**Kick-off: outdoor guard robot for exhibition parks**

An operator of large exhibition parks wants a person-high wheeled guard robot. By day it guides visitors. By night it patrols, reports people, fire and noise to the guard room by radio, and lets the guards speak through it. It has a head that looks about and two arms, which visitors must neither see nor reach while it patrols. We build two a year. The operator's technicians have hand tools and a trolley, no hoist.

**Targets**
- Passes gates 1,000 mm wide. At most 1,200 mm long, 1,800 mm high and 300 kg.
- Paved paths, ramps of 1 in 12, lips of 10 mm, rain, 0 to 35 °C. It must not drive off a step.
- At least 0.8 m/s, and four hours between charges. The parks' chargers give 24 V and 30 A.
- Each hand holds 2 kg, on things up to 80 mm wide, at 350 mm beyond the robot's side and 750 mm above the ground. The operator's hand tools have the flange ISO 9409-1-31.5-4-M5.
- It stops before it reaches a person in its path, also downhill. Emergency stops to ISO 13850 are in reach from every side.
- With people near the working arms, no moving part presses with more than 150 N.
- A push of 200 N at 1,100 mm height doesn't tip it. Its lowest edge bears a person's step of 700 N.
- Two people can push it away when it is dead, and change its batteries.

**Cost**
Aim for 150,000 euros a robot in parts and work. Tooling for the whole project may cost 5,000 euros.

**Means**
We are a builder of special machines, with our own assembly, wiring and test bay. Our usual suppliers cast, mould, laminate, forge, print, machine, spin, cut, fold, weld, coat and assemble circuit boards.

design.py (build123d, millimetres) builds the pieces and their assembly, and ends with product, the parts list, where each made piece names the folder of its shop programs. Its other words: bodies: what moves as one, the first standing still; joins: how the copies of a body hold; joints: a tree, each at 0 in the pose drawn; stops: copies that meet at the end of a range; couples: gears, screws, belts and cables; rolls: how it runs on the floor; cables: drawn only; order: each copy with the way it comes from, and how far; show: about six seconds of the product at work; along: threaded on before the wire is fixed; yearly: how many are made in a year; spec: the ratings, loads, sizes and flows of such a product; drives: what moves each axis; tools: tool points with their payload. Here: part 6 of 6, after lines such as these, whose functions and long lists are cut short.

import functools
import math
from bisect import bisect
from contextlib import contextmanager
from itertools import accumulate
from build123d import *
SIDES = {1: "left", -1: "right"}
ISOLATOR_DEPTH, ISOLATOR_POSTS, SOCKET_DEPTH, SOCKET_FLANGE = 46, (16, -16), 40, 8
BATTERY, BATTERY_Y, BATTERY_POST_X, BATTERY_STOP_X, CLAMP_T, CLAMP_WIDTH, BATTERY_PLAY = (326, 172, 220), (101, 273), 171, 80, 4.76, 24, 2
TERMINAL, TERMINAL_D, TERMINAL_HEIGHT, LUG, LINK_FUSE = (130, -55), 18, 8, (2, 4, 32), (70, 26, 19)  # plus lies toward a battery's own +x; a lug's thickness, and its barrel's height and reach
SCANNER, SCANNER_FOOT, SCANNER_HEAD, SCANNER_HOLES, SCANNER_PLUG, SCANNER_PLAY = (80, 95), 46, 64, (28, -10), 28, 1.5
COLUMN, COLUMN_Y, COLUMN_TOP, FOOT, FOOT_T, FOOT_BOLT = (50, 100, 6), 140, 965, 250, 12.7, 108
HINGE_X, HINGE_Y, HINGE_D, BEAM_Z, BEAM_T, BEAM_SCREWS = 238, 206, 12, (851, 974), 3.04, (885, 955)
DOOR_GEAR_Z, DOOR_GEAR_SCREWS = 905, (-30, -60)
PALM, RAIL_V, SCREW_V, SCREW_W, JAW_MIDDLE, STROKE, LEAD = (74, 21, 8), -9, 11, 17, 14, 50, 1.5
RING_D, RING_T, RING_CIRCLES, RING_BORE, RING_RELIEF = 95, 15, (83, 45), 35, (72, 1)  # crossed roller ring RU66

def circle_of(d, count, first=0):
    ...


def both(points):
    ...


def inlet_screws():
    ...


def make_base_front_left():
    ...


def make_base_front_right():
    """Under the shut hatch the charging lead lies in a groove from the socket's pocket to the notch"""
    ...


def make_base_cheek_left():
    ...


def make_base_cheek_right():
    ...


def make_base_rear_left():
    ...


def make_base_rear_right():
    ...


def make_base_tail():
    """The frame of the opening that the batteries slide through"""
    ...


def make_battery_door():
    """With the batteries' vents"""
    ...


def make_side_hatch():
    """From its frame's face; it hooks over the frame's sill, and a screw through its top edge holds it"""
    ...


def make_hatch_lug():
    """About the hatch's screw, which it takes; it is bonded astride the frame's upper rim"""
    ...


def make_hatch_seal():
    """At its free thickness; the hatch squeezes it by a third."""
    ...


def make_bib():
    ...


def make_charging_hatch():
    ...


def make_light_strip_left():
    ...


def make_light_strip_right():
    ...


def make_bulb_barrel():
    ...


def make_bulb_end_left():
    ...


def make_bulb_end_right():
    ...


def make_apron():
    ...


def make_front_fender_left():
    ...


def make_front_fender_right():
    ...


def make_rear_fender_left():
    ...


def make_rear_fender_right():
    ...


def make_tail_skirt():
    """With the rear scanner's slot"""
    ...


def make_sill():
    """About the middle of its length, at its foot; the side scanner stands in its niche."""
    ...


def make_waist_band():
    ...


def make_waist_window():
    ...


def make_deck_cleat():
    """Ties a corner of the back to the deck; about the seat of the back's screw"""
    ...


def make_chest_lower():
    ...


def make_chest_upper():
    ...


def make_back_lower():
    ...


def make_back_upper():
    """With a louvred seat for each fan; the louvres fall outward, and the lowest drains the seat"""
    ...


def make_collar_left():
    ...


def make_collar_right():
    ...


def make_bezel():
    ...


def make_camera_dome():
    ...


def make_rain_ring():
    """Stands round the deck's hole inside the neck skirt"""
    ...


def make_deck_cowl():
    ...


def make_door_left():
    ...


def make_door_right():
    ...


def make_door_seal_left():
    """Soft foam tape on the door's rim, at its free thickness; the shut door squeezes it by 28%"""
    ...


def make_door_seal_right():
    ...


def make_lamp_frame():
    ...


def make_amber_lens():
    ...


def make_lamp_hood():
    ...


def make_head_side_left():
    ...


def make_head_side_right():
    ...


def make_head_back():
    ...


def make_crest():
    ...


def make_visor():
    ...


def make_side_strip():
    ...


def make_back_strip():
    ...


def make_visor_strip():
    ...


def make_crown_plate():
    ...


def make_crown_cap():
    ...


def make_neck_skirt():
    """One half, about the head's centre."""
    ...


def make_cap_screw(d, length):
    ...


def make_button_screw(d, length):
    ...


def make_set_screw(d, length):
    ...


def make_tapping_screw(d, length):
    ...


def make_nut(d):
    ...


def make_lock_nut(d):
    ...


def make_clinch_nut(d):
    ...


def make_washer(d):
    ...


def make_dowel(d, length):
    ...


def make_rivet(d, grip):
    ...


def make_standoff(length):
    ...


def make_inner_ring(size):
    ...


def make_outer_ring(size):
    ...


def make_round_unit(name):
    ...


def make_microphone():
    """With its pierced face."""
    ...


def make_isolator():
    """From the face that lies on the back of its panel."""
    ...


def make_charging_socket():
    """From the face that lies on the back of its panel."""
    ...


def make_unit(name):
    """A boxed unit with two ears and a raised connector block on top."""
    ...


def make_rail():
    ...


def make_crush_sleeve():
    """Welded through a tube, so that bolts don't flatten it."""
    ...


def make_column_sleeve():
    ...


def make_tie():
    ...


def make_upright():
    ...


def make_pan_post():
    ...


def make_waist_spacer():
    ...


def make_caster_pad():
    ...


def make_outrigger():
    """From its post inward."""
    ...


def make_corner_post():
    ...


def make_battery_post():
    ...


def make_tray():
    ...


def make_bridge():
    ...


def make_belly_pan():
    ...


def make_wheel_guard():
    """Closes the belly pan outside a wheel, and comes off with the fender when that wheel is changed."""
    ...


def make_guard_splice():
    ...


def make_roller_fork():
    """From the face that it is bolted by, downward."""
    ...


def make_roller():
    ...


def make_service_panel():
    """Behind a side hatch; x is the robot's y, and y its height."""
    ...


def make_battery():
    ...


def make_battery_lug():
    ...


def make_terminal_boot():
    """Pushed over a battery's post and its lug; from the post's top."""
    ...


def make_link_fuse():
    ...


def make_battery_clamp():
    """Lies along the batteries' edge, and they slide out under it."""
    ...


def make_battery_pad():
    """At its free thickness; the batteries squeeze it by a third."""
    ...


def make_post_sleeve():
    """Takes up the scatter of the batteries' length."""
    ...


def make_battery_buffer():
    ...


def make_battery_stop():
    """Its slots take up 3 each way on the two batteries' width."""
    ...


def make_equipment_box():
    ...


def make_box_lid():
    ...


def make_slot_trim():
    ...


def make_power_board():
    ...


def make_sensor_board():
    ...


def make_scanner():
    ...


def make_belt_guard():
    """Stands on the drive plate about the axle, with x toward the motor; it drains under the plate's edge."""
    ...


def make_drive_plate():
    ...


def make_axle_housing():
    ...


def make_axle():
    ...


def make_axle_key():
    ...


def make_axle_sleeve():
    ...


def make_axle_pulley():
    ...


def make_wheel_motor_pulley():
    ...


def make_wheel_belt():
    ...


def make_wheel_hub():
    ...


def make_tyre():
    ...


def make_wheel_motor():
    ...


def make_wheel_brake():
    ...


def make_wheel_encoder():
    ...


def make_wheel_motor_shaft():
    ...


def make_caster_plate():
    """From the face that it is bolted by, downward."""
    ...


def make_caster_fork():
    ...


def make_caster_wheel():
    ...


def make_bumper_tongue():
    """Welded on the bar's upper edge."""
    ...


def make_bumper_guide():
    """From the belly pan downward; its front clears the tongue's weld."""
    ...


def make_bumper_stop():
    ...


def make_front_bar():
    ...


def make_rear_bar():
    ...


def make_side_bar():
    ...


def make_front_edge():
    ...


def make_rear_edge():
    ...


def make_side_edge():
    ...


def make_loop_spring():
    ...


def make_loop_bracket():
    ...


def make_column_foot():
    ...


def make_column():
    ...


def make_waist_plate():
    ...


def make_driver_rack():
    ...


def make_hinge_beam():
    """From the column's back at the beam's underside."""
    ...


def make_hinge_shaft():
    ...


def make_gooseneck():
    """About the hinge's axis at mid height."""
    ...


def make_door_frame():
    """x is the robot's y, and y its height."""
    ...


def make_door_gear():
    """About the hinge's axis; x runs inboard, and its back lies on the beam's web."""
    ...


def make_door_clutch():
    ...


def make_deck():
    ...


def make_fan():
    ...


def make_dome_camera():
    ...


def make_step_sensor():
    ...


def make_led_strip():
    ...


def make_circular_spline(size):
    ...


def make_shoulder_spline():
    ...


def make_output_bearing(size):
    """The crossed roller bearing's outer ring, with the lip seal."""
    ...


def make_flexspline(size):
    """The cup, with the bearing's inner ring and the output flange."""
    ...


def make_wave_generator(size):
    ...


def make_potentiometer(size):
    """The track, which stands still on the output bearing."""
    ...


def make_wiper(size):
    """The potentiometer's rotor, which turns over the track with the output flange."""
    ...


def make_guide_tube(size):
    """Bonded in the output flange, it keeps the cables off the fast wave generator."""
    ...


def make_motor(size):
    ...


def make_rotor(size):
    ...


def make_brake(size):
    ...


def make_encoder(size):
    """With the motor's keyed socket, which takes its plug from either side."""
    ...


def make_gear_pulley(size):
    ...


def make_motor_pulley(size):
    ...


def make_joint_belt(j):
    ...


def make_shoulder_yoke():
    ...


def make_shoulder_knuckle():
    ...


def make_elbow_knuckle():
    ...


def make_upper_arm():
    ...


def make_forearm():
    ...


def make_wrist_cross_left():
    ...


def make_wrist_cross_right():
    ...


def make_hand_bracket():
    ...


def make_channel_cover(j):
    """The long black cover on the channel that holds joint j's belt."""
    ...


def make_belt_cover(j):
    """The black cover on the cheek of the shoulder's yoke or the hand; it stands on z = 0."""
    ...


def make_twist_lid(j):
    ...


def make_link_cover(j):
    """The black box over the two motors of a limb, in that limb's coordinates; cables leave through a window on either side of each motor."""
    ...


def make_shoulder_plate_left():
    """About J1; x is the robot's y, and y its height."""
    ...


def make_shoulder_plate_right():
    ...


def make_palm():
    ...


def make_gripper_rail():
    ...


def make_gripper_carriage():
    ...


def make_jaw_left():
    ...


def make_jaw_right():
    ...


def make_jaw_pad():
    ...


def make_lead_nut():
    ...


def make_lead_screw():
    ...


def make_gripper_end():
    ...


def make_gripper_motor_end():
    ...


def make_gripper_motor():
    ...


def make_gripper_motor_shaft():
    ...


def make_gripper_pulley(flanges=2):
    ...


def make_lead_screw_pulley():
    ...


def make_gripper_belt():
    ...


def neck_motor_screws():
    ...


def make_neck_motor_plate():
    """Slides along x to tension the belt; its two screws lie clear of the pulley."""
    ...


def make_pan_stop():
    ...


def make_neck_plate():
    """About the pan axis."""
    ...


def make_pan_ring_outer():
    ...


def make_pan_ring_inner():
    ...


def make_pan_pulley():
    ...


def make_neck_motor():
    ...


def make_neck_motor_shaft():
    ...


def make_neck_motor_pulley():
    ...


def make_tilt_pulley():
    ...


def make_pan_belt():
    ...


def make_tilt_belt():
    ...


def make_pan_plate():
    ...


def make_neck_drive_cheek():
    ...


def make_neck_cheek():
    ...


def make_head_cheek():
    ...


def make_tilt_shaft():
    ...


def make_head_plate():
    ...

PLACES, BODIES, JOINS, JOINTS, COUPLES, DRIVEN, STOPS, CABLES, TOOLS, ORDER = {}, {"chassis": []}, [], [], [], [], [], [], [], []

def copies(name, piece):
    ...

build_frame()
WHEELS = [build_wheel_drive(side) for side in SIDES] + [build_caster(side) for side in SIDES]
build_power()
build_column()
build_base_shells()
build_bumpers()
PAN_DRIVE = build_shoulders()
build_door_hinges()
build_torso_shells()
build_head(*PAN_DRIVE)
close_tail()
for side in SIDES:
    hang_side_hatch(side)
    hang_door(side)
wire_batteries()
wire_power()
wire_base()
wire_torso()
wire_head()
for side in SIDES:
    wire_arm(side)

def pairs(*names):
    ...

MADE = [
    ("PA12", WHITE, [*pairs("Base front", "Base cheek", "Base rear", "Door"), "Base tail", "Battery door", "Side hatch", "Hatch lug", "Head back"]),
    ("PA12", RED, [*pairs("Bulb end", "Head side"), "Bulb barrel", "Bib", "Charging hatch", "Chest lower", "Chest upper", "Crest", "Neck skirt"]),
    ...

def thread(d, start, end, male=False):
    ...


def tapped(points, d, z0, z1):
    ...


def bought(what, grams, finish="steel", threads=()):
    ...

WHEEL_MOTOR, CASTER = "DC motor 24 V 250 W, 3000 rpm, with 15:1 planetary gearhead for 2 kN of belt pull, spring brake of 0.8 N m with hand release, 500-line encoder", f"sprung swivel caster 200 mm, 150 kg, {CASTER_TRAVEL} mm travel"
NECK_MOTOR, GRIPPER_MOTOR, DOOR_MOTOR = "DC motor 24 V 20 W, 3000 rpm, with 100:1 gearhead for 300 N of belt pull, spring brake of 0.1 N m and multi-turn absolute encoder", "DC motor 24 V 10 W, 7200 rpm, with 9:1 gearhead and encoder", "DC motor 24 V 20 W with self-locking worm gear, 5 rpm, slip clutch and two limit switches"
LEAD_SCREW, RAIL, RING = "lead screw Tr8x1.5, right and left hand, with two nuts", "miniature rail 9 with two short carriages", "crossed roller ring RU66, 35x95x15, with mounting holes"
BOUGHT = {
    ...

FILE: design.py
    "Wheel belt": bought("timing belt AT5 with steel cords, 32 wide, 525 long", 58, "black rubber"), "Axle key": bought("parallel key DIN 6885 A 8x7x80", 34),
    "Wheel hub": bought("wheel 300x66 with solid treaded tyre, keyed bore 25", 1900, "#d8d6c8 paint"), "Tyre": bought("wheel 300x66 with solid treaded tyre, keyed bore 25", 3100, "black rubber"),
    "Caster plate": bought(CASTER, 1000, "zinc steel"), "Caster fork": bought(CASTER, 1700, "zinc steel"), "Caster wheel": bought(CASTER, 1700, "black rubber"),
    "Roller fork": bought("fixed caster 63 mm, 120 kg", 160, "zinc steel"), "Roller": bought("fixed caster 63 mm, 120 kg", 100, "black plastic"),
    "Battery": bought("sealed lead battery 12 V 100 Ah", 30000, "#4c4e52 plastic", tapped(both([TERMINAL]), 6, BATTERY[2] + TERMINAL_HEIGHT, BATTERY[2] + TERMINAL_HEIGHT - 12)),
    "Battery lug": bought("crimped ring lug 16 mm2, M6", 12, "copper"), "Terminal boot": bought("insulating rubber boot for a battery terminal", 6, "black rubber"),
    "Link fuse": bought("insulated in-line fuse holder with 125 A fuse, self-adhesive", 60, "black plastic"),
    "Battery pad": bought("EPDM foam tape 14x3, self-adhesive, 188 long", 1, "black foam"), "Post sleeve": bought("EPDM hose 11.5x16, 200 long", 23, "black rubber"),
    "Scanner": bought("safety laser scanner 24 V 6 W, IP65, with two OSSD outputs, switched fields and Ethernet", 800, "#1c1c24 plastic", tapped(both([SCANNER_HOLES]), 4, 0, 10)),
    "Isolator": bought("panel battery isolator switch 24 V 100 A with two M6 posts", 240, "#c0281e plastic",
                       tapped(inlet_screws(), 4, 0, -SOCKET_FLANGE) + tapped([(0, v) for v in ISOLATOR_POSTS], 6, -ISOLATOR_DEPTH - TERMINAL_HEIGHT, 12 - ISOLATOR_DEPTH - TERMINAL_HEIGHT)),
    "Charging socket": bought("touch-proof flanged charging socket 24 V 30 A with interlock contact", 90, "black plastic", tapped(inlet_screws(), 4, 0, -SOCKET_FLANGE)),
    **{f"{name} strip": bought(f"anti-pinch contact strip, EPDM, 6 high, {length} long", length / 30, finish)
       for name, length, finish in (("Side", 240, "#8c1428 rubber"), ("Back", 460, "#dcdde0 rubber"), ("Visor", 190, "#24272c rubber"))},
    **{f"{bar} edge": bought(f"safety edge, EPDM profile with pressure strip, {length} long", grams, "black rubber") for bar, length, grams in (("Front", 1040, 1300), ("Rear", 990, 1250), ("Side", 536, 450))},
    "Door gear": bought(DOOR_MOTOR, 850, "#55585e paint", [thread(5, (-dx, COLUMN_Y + COLUMN[1] / 2 + BEAM_T - HINGE_Y, 0), (-dx, COLUMN_Y + COLUMN[1] / 2 + BEAM_T - HINGE_Y + 12, 0)) for dx in DOOR_GEAR_SCREWS]),
    "Door clutch": bought(DOOR_MOTOR, 100, threads=[thread(5, (0, 12, 30), (0, 6, 30))]),
    **{name: bought("soft EPDM foam sealing tape 5x4, 4 kPa, self-adhesive, 1200 long", 3, "black foam") for name in pairs("Door seal")},

    "Hatch seal": bought("soft EPDM foam sealing tape 4x2, 4 kPa, self-adhesive, 720 long", 1, "black foam"),
    "Slot trim": bought("rubber edge trim for 2 sheet, 810 long", 18, "black rubber"),
    "Fan": bought("filtered fan 60x60x15, 24 V 2 W", 45, "black plastic"), "Dome camera": bought("pan and tilt ball camera 12 V 6 W", 350, "#a87068 plastic"),
    "Step sensor": bought("weatherproof infrared distance sensor 5 V, 1.5 m, RS-485", 8, "#44464a plastic"), "LED strip": bought("blue LED strip 24 V 1 W", 4, "white plastic"),
    "Gripper rail": bought(RAIL, 55), "Gripper carriage": bought(RAIL, 14, threads=tapped([(0, RAIL_V + v * 7.5) for v in SIDES], 3, PALM[2] + 10, PALM[2] + 4)),
    "Lead screw": bought(LEAD_SCREW, 60), "Lead nut": bought(LEAD_SCREW, 10, "brass"),
    "Gripper motor": bought(GRIPPER_MOTOR, 95, "blackened steel", tapped(circle_of(17, 2), 2, 0, 5)), "Gripper motor shaft": bought(GRIPPER_MOTOR, 5),
    "Gripper pulley": bought("timing pulley 18 teeth, pitch 2, D bore 5", 3, "aluminium"), "Lead screw pulley": bought("timing pulley 18 teeth, pitch 2, D bore 5, one flange", 2, "aluminium"),
    "Gripper belt": bought("timing belt, pitch 2, 6 wide, 98 long", 1, "black rubber"),
    "Pan ring outer": bought(RING, 370), "Pan ring inner": bought(RING, 250, threads=tapped(circle_of(RING_CIRCLES[1], 4, 45), 4, RING_T, 0)),
    "Neck motor": bought(NECK_MOTOR, 410, "blackened steel", tapped(neck_motor_screws(), 3, 0, 7.5)), "Neck motor shaft": bought(NECK_MOTOR, 20),
    "Neck motor pulley": bought("timing pulley 20 teeth, AT5, D bore 8", 20, "aluminium"), "Pan pulley": bought("timing pulley 40 teeth, AT5, bore 35, four holes", 85, "aluminium"),
    "Tilt pulley": bought("timing pulley 60 teeth, AT5, D bore 15", 240, "aluminium"),
    "Pan belt": bought("timing belt AT5 with steel cords, 12 wide, 300 long", 12, "black rubber"), "Tilt belt": bought("timing belt AT5 with steel cords, 12 wide, 390 long", 16, "black rubber")}
for name, d, z0, z1, male in (("Stop button", 22, 0, -20, True), ("Reset button", 22, 0, -14, True), ("Stop nut", 22, 0, 5, False), ("Hatch lock", 6, -18, -35, True), ("Lock insert", 6, 0, -10, False), ("Antenna", 8, -8, -22, True)):
    BOUGHT[name]["threads"] = [thread(d, (0, 0, z0), (0, 0, z1), male)]
# Screws in tapped metal are set with medium threadlocker
STANDARDS = {"Lock nut ": "ISO7040 ", "Clinch nut ": "CLINCH ", "Screw ": "ISO4762 ", "Button screw ": "ISO7380 ", "Set screw ": "ISO4026 ", "Tapping screw ": "TAPPING ", "Nut ": "ISO4032 ", "Washer ": "ISO7089 ", "Dowel ": "ISO2338 ", "Rivet ": "RIVET ", "Standoff ": "STANDOFF M3x", "Bearing ": "BEARING "}


def described(name):
    for material, finish, names in MADE:
        if name in names:
            return {"folder": name.lower().replace(" ", "_"), "material": material, "finish": finish, **({"flexible": True} if name == "Loop spring" else {})}
    return BOUGHT.get(name) or next({"bought": standard + name.removeprefix(kind).split()[0], **({"finish": "zinc steel"} if "screw" in kind.lower() else {})} for kind, standard in STANDARDS.items() if name.startswith(kind))


def arms(**angles):
    return {f"{side} {joint}": value for side in SIDES.values() for joint, value in angles.items()}


SHOW = [
    {"move": {"roll": 400, "head pan": -40}, "seconds": 1.2},
    {"move": {**arms(door=100), "head pan": 20, "head tilt": 8}, "seconds": 1},
    {"move": arms(J2=72), "seconds": 1},
    {"move": arms(J4=-60, J6=135, grip=STROKE), "seconds": 1.2},
    {"move": {**arms(J1=25, J3=-30, J5=40, J7=25), "head pan": -30}, "seconds": 1},
    {"move": arms(grip=10), "seconds": 0.6},
    {"light": True, "seconds": 0.5}]
PIECES = {name: described(name) for name in PLACES}


if __name__ == "__main__":
    assembly = Compound(children=[
        *copies("Rail", make_rail()),  # Rail
        *copies("Tie", make_tie()),  # Tie
        *copies("Pan post", make_pan_post()),  # Pan post
        *copies("Crush sleeve", make_crush_sleeve()),  # Crush sleeve
        *copies("Caster pad", make_caster_pad()),  # Caster pad
        *copies("Outrigger", make_outrigger()),  # Outrigger
        *copies("Corner post", make_corner_post()),  # Corner post
        *copies("Upright", make_upright()),  # Upright
        *copies("Tray", make_tray()),  # Tray
        *copies("Clinch nut M4", make_clinch_nut(4)),  # Clinch nut M4
        *copies("Clinch nut M5", make_clinch_nut(5)),  # Clinch nut M5
        *copies("Battery buffer", make_battery_buffer()),  # Battery buffer
        *copies("Battery post", make_battery_post()),  # Battery post
        *copies("Bridge", make_bridge()),  # Bridge
        *copies("Service panel", make_service_panel()),  # Service panel
        *copies("Post sleeve", make_post_sleeve()),  # Post sleeve
        *copies("Waist spacer", make_waist_spacer()),  # Waist spacer
        *copies("Screw M6x20", make_cap_screw(6, 20)),  # Screw M6x20
        *copies("Battery clamp", make_battery_clamp()),  # Battery clamp
        *copies("Battery pad", make_battery_pad()),  # Battery pad
        *copies("Screw M6x16", make_cap_screw(6, 16)),  # Screw M6x16
        *copies("Drive plate", make_drive_plate()),  # Drive plate
        *copies("Axle housing", make_axle_housing()),  # Axle housing
        *copies("Screw M8x20", make_cap_screw(8, 20)),  # Screw M8x20
        *copies("Axle", make_axle()),  # Axle
        *copies("Bearing 6205 inner", make_inner_ring(6205)),  # Bearing 6205 inner
        *copies("Bearing 6205 outer", make_outer_ring(6205)),  # Bearing 6205 outer
        *copies("Axle sleeve", make_axle_sleeve()),  # Axle sleeve
        *copies("Axle seal", make_round_unit("Axle seal")),  # Axle seal
        *copies("Axle washer", make_round_unit("Axle washer")),  # Axle washer
        *copies("Wedge washer", make_round_unit("Wedge washer")),  # Wedge washer
        *copies("Screw M10x25", make_cap_screw(10, 25)),  # Screw M10x25
        *copies("Wheel motor", make_wheel_motor()),  # Wheel motor
        *copies("Wheel motor shaft", make_wheel_motor_shaft()),  # Wheel motor shaft
        *copies("Wheel brake", make_wheel_brake()),  # Wheel brake
        *copies("Wheel encoder", make_wheel_encoder()),  # Wheel encoder
        *copies("Washer M6", make_washer(6)),  # Washer M6
        *copies("Axle key", make_axle_key()),  # Axle key
        *copies("Axle pulley", make_axle_pulley()),  # Axle pulley
        *copies("Wheel motor pulley", make_wheel_motor_pulley()),  # Wheel motor pulley
        *copies("Wheel belt", make_wheel_belt()),  # Wheel belt
        *copies("Belt guard", make_belt_guard()),  # Belt guard
        *copies("Screw M5x16", make_cap_screw(5, 16)),  # Screw M5x16
        *copies("Washer M10", make_washer(10)),  # Washer M10
        *copies("Screw M10x65", make_cap_screw(10, 65)),  # Screw M10x65
        *copies("Lock nut M10", make_lock_nut(10)),  # Lock nut M10
        *copies("Wheel hub", make_wheel_hub()),  # Wheel hub
        *copies("Tyre", make_tyre()),  # Tyre
        *copies("Caster plate", make_caster_plate()),  # Caster plate
        *copies("Caster fork", make_caster_fork()),  # Caster fork
        *copies("Caster wheel", make_caster_wheel()),  # Caster wheel
        *copies("Screw M8x16", make_cap_screw(8, 16)),  # Screw M8x16
        *copies("Equipment box", make_equipment_box()),  # Equipment box
        *copies("Computer", make_unit("Computer")),  # Computer
        *copies("Wheel driver", make_unit("Wheel driver")),  # Wheel driver
        *copies("Screw M4x10", make_cap_screw(4, 10)),  # Screw M4x10
        *copies("Box lid", make_box_lid()),  # Box lid
        *copies("Standoff 10", make_standoff(10)),  # Standoff 10
        *copies("Slot trim", make_slot_trim()),  # Slot trim
        *copies("Power board", make_power_board()),  # Power board
        *copies("Screw M3x6", make_cap_screw(3, 6)),  # Screw M3x6
        *copies("Contactor", make_unit("Contactor")),  # Contactor
        *copies("Safety relay", make_unit("Safety relay")),  # Safety relay
        *copies("Screw M4x8", make_cap_screw(4, 8)),  # Screw M4x8
        *copies("Main fuse", make_unit("Main fuse")),  # Main fuse
        *copies("Charge fuse", make_unit("Charge fuse")),  # Charge fuse
        *copies("Branch fuses", make_unit("Branch fuses")),  # Branch fuses
        *copies("Brake release", make_unit("Brake release")),  # Brake release
        *copies("Battery plug", make_unit("Battery plug")),  # Battery plug
        *copies("Belly pan", make_belly_pan()),  # Belly pan
        *copies("Bumper stop", make_bumper_stop()),  # Bumper stop
        *copies("Grommet", make_round_unit("Grommet")),  # Grommet
        *copies("Scanner", make_scanner()),  # Scanner
        *copies("Screw M4x12", make_cap_screw(4, 12)),  # Screw M4x12
        *copies("Wheel guard", make_wheel_guard()),  # Wheel guard
        *copies("Guard splice", make_guard_splice()),  # Guard splice
        *copies("Roller fork", make_roller_fork()),  # Roller fork
        *copies("Roller", make_roller()),  # Roller
        *copies("Screw M6x10", make_cap_screw(6, 10)),  # Screw M6x10
        *copies("Dowel 8x20", make_dowel(8, 20)),  # Dowel 8x20
        *copies("Column foot", make_column_foot()),  # Column foot
        *copies("Column", make_column()),  # Column
        *copies("Column sleeve", make_column_sleeve()),  # Column sleeve
        *copies("Screw M8x22", make_cap_screw(8, 22)),  # Screw M8x22
        *copies("Waist plate", make_waist_plate()),  # Waist plate
        *copies("Standoff 14", make_standoff(14)),  # Standoff 14
        *copies("Waist grommet", make_round_unit("Waist grommet")),  # Waist grommet
        *copies("Sensor board", make_sensor_board()),  # Sensor board
        *copies("Converter 12 V", make_unit("Converter 12 V")),  # Converter 12 V
        *copies("Converter 5 V", make_unit("Converter 5 V")),  # Converter 5 V
        *copies("Gyro", make_unit("Gyro")),  # Gyro
        *copies("Radio", make_unit("Radio")),  # Radio
        *copies("Ethernet switch", make_unit("Ethernet switch")),  # Ethernet switch
        *copies("Driver rack", make_driver_rack()),  # Driver rack
        *copies("Screw M5x10", make_cap_screw(5, 10)),  # Screw M5x10
        *copies("Servo driver", make_unit("Servo driver")),  # Servo driver
        *copies("Screw M3x5", make_cap_screw(3, 5)),  # Screw M3x5
        *copies("Base front left", make_base_front_left()),  # Base front left
        *copies("Base front right", make_base_front_right()),  # Base front right
        *copies("Base cheek left", make_base_cheek_left()),  # Base cheek left
        *copies("Ultrasonic sensor", make_round_unit("Ultrasonic sensor")),  # Ultrasonic sensor
        *copies("Infrared sensor", make_round_unit("Infrared sensor")),  # Infrared sensor
        *copies("Headlamp", make_round_unit("Headlamp")),  # Headlamp
        *copies("Step sensor", make_step_sensor()),  # Step sensor
        *copies("Isolator", make_isolator()),  # Isolator
        *copies("Speaker", make_round_unit("Speaker")),  # Speaker
        *copies("LED strip", make_led_strip()),  # LED strip
        *copies("Light strip left", make_light_strip_left()),  # Light strip left
        *copies("Stop collar", make_round_unit("Stop collar")),  # Stop collar
        *copies("Stop button", make_round_unit("Stop button")),  # Stop button
        *copies("Stop nut", make_round_unit("Stop nut")),  # Stop nut
        *copies("Base cheek right", make_base_cheek_right()),  # Base cheek right
        *copies("Charging socket", make_charging_socket()),  # Charging socket
        *copies("Light strip right", make_light_strip_right()),  # Light strip right
        *copies("Reset button", make_round_unit("Reset button")),  # Reset button
        *copies("Lock insert", make_round_unit("Lock insert")),  # Lock insert
        *copies("Bib", make_bib()),  # Bib
        *copies("Tapping screw 4.2x16", make_tapping_screw(4.2, 16)),  # Tapping screw 4.2x16
        *copies("Charging hatch", make_charging_hatch()),  # Charging hatch
        *copies("Hatch lock", make_round_unit("Hatch lock")),  # Hatch lock
        *copies("Base rear left", make_base_rear_left()),  # Base rear left
        *copies("Base rear right", make_base_rear_right()),  # Base rear right
        *copies("Base tail", make_base_tail()),  # Base tail
        *copies("Hatch lug", make_hatch_lug()),  # Hatch lug
        *copies("Waist band", make_waist_band()),  # Waist band
        *copies("Waist window", make_waist_window()),  # Waist window
        *copies("Waist transducer", make_round_unit("Waist transducer")),  # Waist transducer
        *copies("Screw M5x20", make_cap_screw(5, 20)),  # Screw M5x20
        *copies("Apron", make_apron()),  # Apron
        *copies("Front fender left", make_front_fender_left()),  # Front fender left
        *copies("Rear fender left", make_rear_fender_left()),  # Rear fender left
        *copies("Sill", make_sill()),  # Sill
        *copies("Front fender right", make_front_fender_right()),  # Front fender right
        *copies("Rear fender right", make_rear_fender_right()),  # Rear fender right
        *copies("Stop cushion", make_round_unit("Stop cushion")),  # Stop cushion
        *copies("Front bar", make_front_bar()),  # Front bar
        *copies("Loop spring", make_loop_spring()),  # Loop spring
        *copies("Loop bracket", make_loop_bracket()),  # Loop bracket
        *copies("Bumper tongue", make_bumper_tongue()),  # Bumper tongue
        *copies("Bumper guide", make_bumper_guide()),  # Bumper guide
        *copies("Rivet 4x5.22", make_rivet(4, 5.22)),  # Rivet 4x5.22
        *copies("Rivet 4x3.5", make_rivet(4, 3.5)),  # Rivet 4x3.5
        *copies("Rivet 4x2.74", make_rivet(4, 2.74)),  # Rivet 4x2.74
        *copies("Front edge", make_front_edge()),  # Front edge
        *copies("Rear bar", make_rear_bar()),  # Rear bar
        *copies("Rear edge", make_rear_edge()),  # Rear edge
        *copies("Side bar", make_side_bar()),  # Side bar
        *copies("Side edge", make_side_edge()),  # Side edge
        *copies("Shoulder plate left", make_shoulder_plate_left()),  # Shoulder plate left
        *copies("Size 25 motor", make_motor("Size 25")),  # Size 25 motor
        *copies("Size 25 rotor", make_rotor("Size 25")),  # Size 25 rotor
        *copies("Size 25 brake", make_brake("Size 25")),  # Size 25 brake
        *copies("Size 25 encoder", make_encoder("Size 25")),  # Size 25 encoder
        *copies("Screw M3x10", make_cap_screw(3, 10)),  # Screw M3x10
        *copies("Size 25 motor pulley", make_motor_pulley("Size 25")),  # Size 25 motor pulley
        *copies("Shoulder spline", make_shoulder_spline()),  # Shoulder spline
        *copies("Size 25 output bearing", make_output_bearing("Size 25")),  # Size 25 output bearing
        *copies("Size 25 flexspline", make_flexspline("Size 25")),  # Size 25 flexspline
        *copies("Size 25 wave generator", make_wave_generator("Size 25")),  # Size 25 wave generator
        *copies("Size 25 potentiometer", make_potentiometer("Size 25")),  # Size 25 potentiometer
        *copies("Size 25 wiper", make_wiper("Size 25")),  # Size 25 wiper
        *copies("Size 25 guide tube", make_guide_tube("Size 25")),  # Size 25 guide tube
        *copies("Size 25 gear pulley", make_gear_pulley("Size 25")),  # Size 25 gear pulley
        *copies("Joint belt 1", make_joint_belt(1)),  # Joint belt 1
        *copies("Shoulder yoke", make_shoulder_yoke()),  # Shoulder yoke
        *copies("Size 25 circular spline", make_circular_spline("Size 25")),  # Size 25 circular spline
        *copies("Joint belt 2", make_joint_belt(2)),  # Joint belt 2
        *copies("Screw M4x30", make_cap_screw(4, 30)),  # Screw M4x30
        *copies("Belt cover 2", make_belt_cover(2)),  # Belt cover 2
        *copies("Upper arm", make_upper_arm()),  # Upper arm
        *copies("Size 20 motor", make_motor("Size 20")),  # Size 20 motor
        *copies("Size 20 rotor", make_rotor("Size 20")),  # Size 20 rotor
        *copies("Size 20 brake", make_brake("Size 20")),  # Size 20 brake
        *copies("Size 20 encoder", make_encoder("Size 20")),  # Size 20 encoder
        *copies("Size 20 motor pulley", make_motor_pulley("Size 20")),  # Size 20 motor pulley
        *copies("Joint belt 3", make_joint_belt(3)),  # Joint belt 3
        *copies("Size 20 circular spline", make_circular_spline("Size 20")),  # Size 20 circular spline
        *copies("Size 20 output bearing", make_output_bearing("Size 20")),  # Size 20 output bearing
        *copies("Size 20 flexspline", make_flexspline("Size 20")),  # Size 20 flexspline
        *copies("Size 20 wave generator", make_wave_generator("Size 20")),  # Size 20 wave generator
        *copies("Size 20 potentiometer", make_potentiometer("Size 20")),  # Size 20 potentiometer
        *copies("Size 20 wiper", make_wiper("Size 20")),  # Size 20 wiper
        *copies("Size 20 guide tube", make_guide_tube("Size 20")),  # Size 20 guide tube
        *copies("Size 20 gear pulley", make_gear_pulley("Size 20")),  # Size 20 gear pulley
        *copies("Screw M3x25", make_cap_screw(3, 25)),  # Screw M3x25
        *copies("Twist lid 3", make_twist_lid(3)),  # Twist lid 3
        *copies("Screw M3x8", make_cap_screw(3, 8)),  # Screw M3x8
        *copies("Shoulder knuckle", make_shoulder_knuckle()),  # Shoulder knuckle
        *copies("Screw M4x16", make_cap_screw(4, 16)),  # Screw M4x16
        *copies("Link cover 3", make_link_cover(3)),  # Link cover 3
        *copies("Tapping screw 2.9x25", make_tapping_screw(2.9, 25)),  # Tapping screw 2.9x25
        *copies("Arm driver", make_unit("Arm driver")),  # Arm driver
        *copies("Tapping screw 2.9x9.5", make_tapping_screw(2.9, 9.5)),  # Tapping screw 2.9x9.5
        *copies("Joint belt 4", make_joint_belt(4)),  # Joint belt 4
        *copies("Belt cover 4", make_channel_cover(4)),  # Belt cover 4
        *copies("Button screw M3x8", make_button_screw(3, 8)),  # Button screw M3x8
        *copies("Screw M5x12", make_cap_screw(5, 12)),  # Screw M5x12
        *copies("Forearm", make_forearm()),  # Forearm
        *copies("Size 14 motor", make_motor("Size 14")),  # Size 14 motor
        *copies("Size 14 rotor", make_rotor("Size 14")),  # Size 14 rotor
        *copies("Size 14 encoder", make_encoder("Size 14")),  # Size 14 encoder
        *copies("Screw M2.5x8", make_cap_screw(2.5, 8)),  # Screw M2.5x8
        *copies("Size 14 motor pulley", make_motor_pulley("Size 14")),  # Size 14 motor pulley
        *copies("Joint belt 5", make_joint_belt(5)),  # Joint belt 5
        *copies("Size 14 circular spline", make_circular_spline("Size 14")),  # Size 14 circular spline
        *copies("Size 14 output bearing", make_output_bearing("Size 14")),  # Size 14 output bearing
        *copies("Size 14 flexspline", make_flexspline("Size 14")),  # Size 14 flexspline
        *copies("Size 14 wave generator", make_wave_generator("Size 14")),  # Size 14 wave generator
        *copies("Size 14 potentiometer", make_potentiometer("Size 14")),  # Size 14 potentiometer
        *copies("Size 14 wiper", make_wiper("Size 14")),  # Size 14 wiper
        *copies("Size 14 guide tube", make_guide_tube("Size 14")),  # Size 14 guide tube
        *copies("Size 14 gear pulley", make_gear_pulley("Size 14")),  # Size 14 gear pulley
        *copies("Screw M3x20", make_cap_screw(3, 20)),  # Screw M3x20
        *copies("Twist lid 5", make_twist_lid(5)),  # Twist lid 5
        *copies("Elbow knuckle", make_elbow_knuckle()),  # Elbow knuckle
        *copies("Screw M3x16", make_cap_screw(3, 16)),  # Screw M3x16
        *copies("Link cover 5", make_link_cover(5)),  # Link cover 5
        *copies("Tapping screw 2.9x13", make_tapping_screw(2.9, 13)),  # Tapping screw 2.9x13
        *copies("Joint belt 6", make_joint_belt(6)),  # Joint belt 6
        *copies("Belt cover 6", make_channel_cover(6)),  # Belt cover 6
        *copies("Hand bracket", make_hand_bracket()),  # Hand bracket
        *copies("Dowel 5x12", make_dowel(5, 12)),  # Dowel 5x12
        *copies("Joint belt 7", make_joint_belt(7)),  # Joint belt 7
        *copies("Belt cover 7", make_belt_cover(7)),  # Belt cover 7
        *copies("Wrist cross left", make_wrist_cross_left()),  # Wrist cross left
        *copies("Palm", make_palm()),  # Palm
        *copies("Gripper carriage", make_gripper_carriage()),  # Gripper carriage
        *copies("Gripper rail", make_gripper_rail()),  # Gripper rail
        *copies("Lead nut", make_lead_nut()),  # Lead nut
        *copies("Lead screw", make_lead_screw()),  # Lead screw
        *copies("Jaw left", make_jaw_left()),  # Jaw left
        *copies("Jaw pad", make_jaw_pad()),  # Jaw pad
        *copies("Jaw right", make_jaw_right()),  # Jaw right
        *copies("Screw M3x12", make_cap_screw(3, 12)),  # Screw M3x12
        *copies("Gripper end", make_gripper_end()),  # Gripper end
        *copies("Screw bush", make_round_unit("Screw bush")),  # Screw bush
        *copies("Gripper motor end", make_gripper_motor_end()),  # Gripper motor end
        *copies("Gripper motor", make_gripper_motor()),  # Gripper motor
        *copies("Gripper motor shaft", make_gripper_motor_shaft()),  # Gripper motor shaft
        *copies("Screw M2x8", make_cap_screw(2, 8)),  # Screw M2x8
        *copies("Gripper pulley", make_gripper_pulley()),  # Gripper pulley
        *copies("Lead screw pulley", make_lead_screw_pulley()),  # Lead screw pulley
        *copies("Gripper belt", make_gripper_belt()),  # Gripper belt
        *copies("Shoulder plate right", make_shoulder_plate_right()),  # Shoulder plate right
        *copies("Wrist cross right", make_wrist_cross_right()),  # Wrist cross right
        *copies("Washer M8", make_washer(8)),  # Washer M8
        *copies("Screw M8x80", make_cap_screw(8, 80)),  # Screw M8x80
        *copies("Lock nut M8", make_lock_nut(8)),  # Lock nut M8
        *copies("Neck plate", make_neck_plate()),  # Neck plate
        *copies("Motor spacer", make_round_unit("Motor spacer")),  # Motor spacer
        *copies("Neck motor plate", make_neck_motor_plate()),  # Neck motor plate
        *copies("Neck motor", make_neck_motor()),  # Neck motor
        *copies("Neck motor shaft", make_neck_motor_shaft()),  # Neck motor shaft
        *copies("Neck motor pulley", make_neck_motor_pulley()),  # Neck motor pulley
        *copies("Screw M4x20", make_cap_screw(4, 20)),  # Screw M4x20
        *copies("Pan ring outer", make_pan_ring_outer()),  # Pan ring outer
        *copies("Pan ring inner", make_pan_ring_inner()),  # Pan ring inner
        *copies("Pan stop", make_pan_stop()),  # Pan stop
        *copies("Hinge beam", make_hinge_beam()),  # Hinge beam
        *copies("Door gear", make_door_gear()),  # Door gear
        *copies("Door clutch", make_door_clutch()),  # Door clutch
        *copies("Hinge bush", make_round_unit("Hinge bush")),  # Hinge bush
        *copies("Hinge shaft", make_hinge_shaft()),  # Hinge shaft
        *copies("Set screw M5x6", make_set_screw(5, 6)),  # Set screw M5x6
        *copies("Gooseneck", make_gooseneck()),  # Gooseneck
        *copies("Set screw M5x8", make_set_screw(5, 8)),  # Set screw M5x8
        *copies("Chest lower", make_chest_lower()),  # Chest lower
        *copies("Chest upper", make_chest_upper()),  # Chest upper
        *copies("Bezel", make_bezel()),  # Bezel
        *copies("Flame sensor", make_round_unit("Flame sensor")),  # Flame sensor
        *copies("Microphone", make_microphone()),  # Microphone
        *copies("Spotlight", make_round_unit("Spotlight")),  # Spotlight
        *copies("Thermal camera", make_round_unit("Thermal camera")),  # Thermal camera
        *copies("Marker lamp", make_round_unit("Marker lamp")),  # Marker lamp
        *copies("Dome camera", make_dome_camera()),  # Dome camera
        *copies("Camera dome", make_camera_dome()),  # Camera dome
        *copies("Back lower", make_back_lower()),  # Back lower
        *copies("Back upper", make_back_upper()),  # Back upper
        *copies("Deck cleat", make_deck_cleat()),  # Deck cleat
        *copies("Fan", make_fan()),  # Fan
        *copies("Tapping screw 4.2x25", make_tapping_screw(4.2, 25)),  # Tapping screw 4.2x25
        *copies("Deck", make_deck()),  # Deck
        *copies("Tapping screw 4.2x13", make_tapping_screw(4.2, 13)),  # Tapping screw 4.2x13
        *copies("Button screw M4x10", make_button_screw(4, 10)),  # Button screw M4x10
        *copies("Rain ring", make_rain_ring()),  # Rain ring
        *copies("Deck cowl", make_deck_cowl()),  # Deck cowl
        *copies("Collar left", make_collar_left()),  # Collar left
        *copies("Collar right", make_collar_right()),  # Collar right
        *copies("Pan pulley", make_pan_pulley()),  # Pan pulley
        *copies("Pan belt", make_pan_belt()),  # Pan belt
        *copies("Head plate", make_head_plate()),  # Head plate
        *copies("Head cheek", make_head_cheek()),  # Head cheek
        *copies("Satellite receiver", make_unit("Satellite receiver")),  # Satellite receiver
        *copies("Head camera", make_unit("Head camera")),  # Head camera
        *copies("Tilt shaft", make_tilt_shaft()),  # Tilt shaft
        *copies("Set screw M5x10", make_set_screw(5, 10)),  # Set screw M5x10
        *copies("Neck drive cheek", make_neck_drive_cheek()),  # Neck drive cheek
        *copies("Bearing 6002 inner", make_inner_ring(6002)),  # Bearing 6002 inner
        *copies("Bearing 6002 outer", make_outer_ring(6002)),  # Bearing 6002 outer
        *copies("Neck cheek", make_neck_cheek()),  # Neck cheek
        *copies("Tilt pulley", make_tilt_pulley()),  # Tilt pulley
        *copies("Tilt belt", make_tilt_belt()),  # Tilt belt
        *copies("Pan plate", make_pan_plate()),  # Pan plate
        *copies("Button screw M5x16", make_button_screw(5, 16)),  # Button screw M5x16
        *copies("Screw M4x35", make_cap_screw(4, 35)),  # Screw M4x35
        *copies("Neck skirt", make_neck_skirt()),  # Neck skirt
        *copies("Head side left", make_head_side_left()),  # Head side left
        *copies("Beacon lamp", make_round_unit("Beacon lamp")),  # Beacon lamp
        *copies("Beacon globe", make_round_unit("Beacon globe")),  # Beacon globe
        *copies("Head side right", make_head_side_right()),  # Head side right
        *copies("Head back", make_head_back()),  # Head back
        *copies("Crest", make_crest()),  # Crest
        *copies("Visor", make_visor()),  # Visor
        *copies("Side strip", make_side_strip()),  # Side strip
        *copies("Back strip", make_back_strip()),  # Back strip
        *copies("Visor strip", make_visor_strip()),  # Visor strip
        *copies("Crown plate", make_crown_plate()),  # Crown plate
        *copies("Satellite antenna", make_round_unit("Satellite antenna")),  # Satellite antenna
        *copies("Crown sensor", make_round_unit("Crown sensor")),  # Crown sensor
        *copies("Crown cap", make_crown_cap()),  # Crown cap
        *copies("Well plug", make_round_unit("Well plug")),  # Well plug
        *copies("Battery", make_battery()),  # Battery
        *copies("Battery lug", make_battery_lug()),  # Battery lug
        *copies("Button screw M6x12", make_button_screw(6, 12)),  # Button screw M6x12
        *copies("Terminal boot", make_terminal_boot()),  # Terminal boot
        *copies("Link fuse", make_link_fuse()),  # Link fuse
        *copies("Battery stop", make_battery_stop()),  # Battery stop
        *copies("Washer M5", make_washer(5)),  # Washer M5
        *copies("Battery door", make_battery_door()),  # Battery door
        *copies("Tail skirt", make_tail_skirt()),  # Tail skirt
        *copies("Bulb barrel", make_bulb_barrel()),  # Bulb barrel
        *copies("Bulb end left", make_bulb_end_left()),  # Bulb end left
        *copies("Bulb end right", make_bulb_end_right()),  # Bulb end right
        *copies("Side hatch", make_side_hatch()),  # Side hatch
        *copies("Hatch seal", make_hatch_seal()),  # Hatch seal
        *copies("Door frame", make_door_frame()),  # Door frame
        *copies("Button screw M5x12", make_button_screw(5, 12)),  # Button screw M5x12
        *copies("Door left", make_door_left()),  # Door left
        *copies("Door seal left", make_door_seal_left()),  # Door seal left
        *copies("Lamp frame", make_lamp_frame()),  # Lamp frame
        *copies("Amber lamp", make_round_unit("Amber lamp")),  # Amber lamp
        *copies("Amber lens", make_amber_lens()),  # Amber lens
        *copies("Side sensor", make_round_unit("Side sensor")),  # Side sensor
        *copies("Lamp hood", make_lamp_hood()),  # Lamp hood
        *copies("Antenna", make_round_unit("Antenna")),  # Antenna
        *copies("Nut M8", make_nut(8)),  # Nut M8
        *copies("Door right", make_door_right()),  # Door right
        *copies("Door seal right", make_door_seal_right()),  # Door seal right
    ])

product = {
    "name": "Outdoor patrol robot with two hidden arms",
    "yearly": 2,
    "pieces": PIECES, "bodies": BODIES, "joins": JOINS, "joints": JOINTS, "stops": STOPS, "couples": COUPLES, "drives": DRIVEN, "tools": TOOLS,
    "rolls": {"along": [0, -1, 0], "wheels": WHEELS},
    # 24 V, 100 Ah: two batteries in series with a 125 A fuse in their link, battery plug, 100 A fuse, isolator; single 16 mm2 leads. The charging socket joins through its own 40 A fuse.
    # Return: battery minus runs from the plug to the fuse block's minus bar by 16 mm2, unswitched; the charging minus and the return cores of all five load cables end on that bar.
    # Motor rail, 24 V 100 A, behind two contactors in series: a 30 A fuse and 4 mm2 for each wheel driver (motor, encoder), and a 20 A fuse for each side's bus of 24 V, CAN and two safety pairs.
    #   That bus (2 x 1.5 mm2, ETFE) feeds four drivers on the rack (J1, J2, door, head tilt or pan) and the upper arm's (J3, J4), whose 7.5 A outlet feeds the forearm's (J5 to J7, gripper) by 2 x 0.75 mm2.
    #   One cable joins each motor, with its brake, encoder and potentiometer, to its driver, which limits the current: 10 A at J1 and J2 and 6 A at J3 and J4 on 0.75 mm2. On 0.25 mm2: 2.2 A at J5 to J7,
    #   1 A at the doors, 0.95 A at pan and tilt (8 and 12 N m, 256 N of belt pull), and 0.5 A at the grippers (60 N; 1 A for a second), which is switched off once the lead screw holds the grip.
    #   J5 to J7 have no brake: without power their driver shorts the windings, and the hand sinks slowly.
    # Logic rail, 24 V, fused at 15 A, from the contactors' live side to the power board, which fuses converters, safety relay (with the wheels' brakes), scanners, fans, and the sensor board's 24 V.
    #   The sensor board fuses that again for loudspeakers and lamps, and switches light strips, headlamps, spotlight, markers, each amber lamp and the beacons one by one.
    # 12 V 16 A, from its converter: both computers, and through them head camera, radios, receiver and microphone array; the Ethernet switch, with a port and a cable for each chest camera.
    # 5 V 10 A, from its converter: sensor board, whose five buses, each fused at 1 A, reach the sensors of base, waist, chest and doors; it reports over CAN.
    #   Six step sensors see the ground ahead of the wheels, behind the casters and beside the flanks; where one loses it, the robot stops, from full speed with its wheels 350 short of the edge.
    # Safety relay, 24 V. Its outputs: each contactor's coil, watched by its mirror contact; each wheel driver's safe torque off; each wheel's brake coil, through two contacts in series and apart from
    #   the motor rail, so that no back-fed voltage holds a brake open; each side's safety pairs, which select safe stop or safe limits on the drivers of arm, door and neck.
    #   Emergency stop: the three buttons in series switch all outputs off until the reset button on the rear bulb is pressed; the fields don't block the reset, and travel waits until they are clear.
    #   Protective stop: the four scanners' OSSD pairs, which together see all round, take the wheels' torque and close their brakes. It doesn't latch: 2 s after the field clears the robot sounds and goes on.
    #   A safety edge does the same until the guard room lets the robot go on by radio, and the interlocks of charging socket and brake release for as long as they are open.
    #   From 1 m/s the robot stands within 420, and the field reaches 700 past the bumper. The relay watches both wheels' speed and allows 0.15 m/s astern, on the spot and with a field muted:
    #   from that it stands within 15, and the edges are 20 proud of the body.
    #   Arms: a door that isn't shut brakes the wheels and widens the field to 1,600 (470 of reach and 1,120 for approach). Anything in that field, a person or the work, leaves the arms their power but limits them
    #   to 250 mm/s and, above what their weight asks, to 25 N m at J1 and J2 (90 N at the elbow), 10 N m at J3 and J4 (100 N at 100 from the elbow) and 5 N m in the wrist. A muted field does the same.
    #   The same pairs then limit the doors to 4.5 N m, which presses a finger at their rear edge with 130 N.
    #   Head: a touch on the strips of its rim stops pan and tilt, and the head lifts off by 10 degrees before its brakes close. Over the collar the visor's smooth face presses with 95 N at most, the head's weight included.
    # Past the fuses one cable holds all cores of its unit, the return and the screens too, and its plugs and ties aren't drawn
    "cables": CABLES, "order": ORDER, "show": SHOW,
    "spec": {"size": [890, 1040, 1600], "grams": 250000, "volts": 24},
}
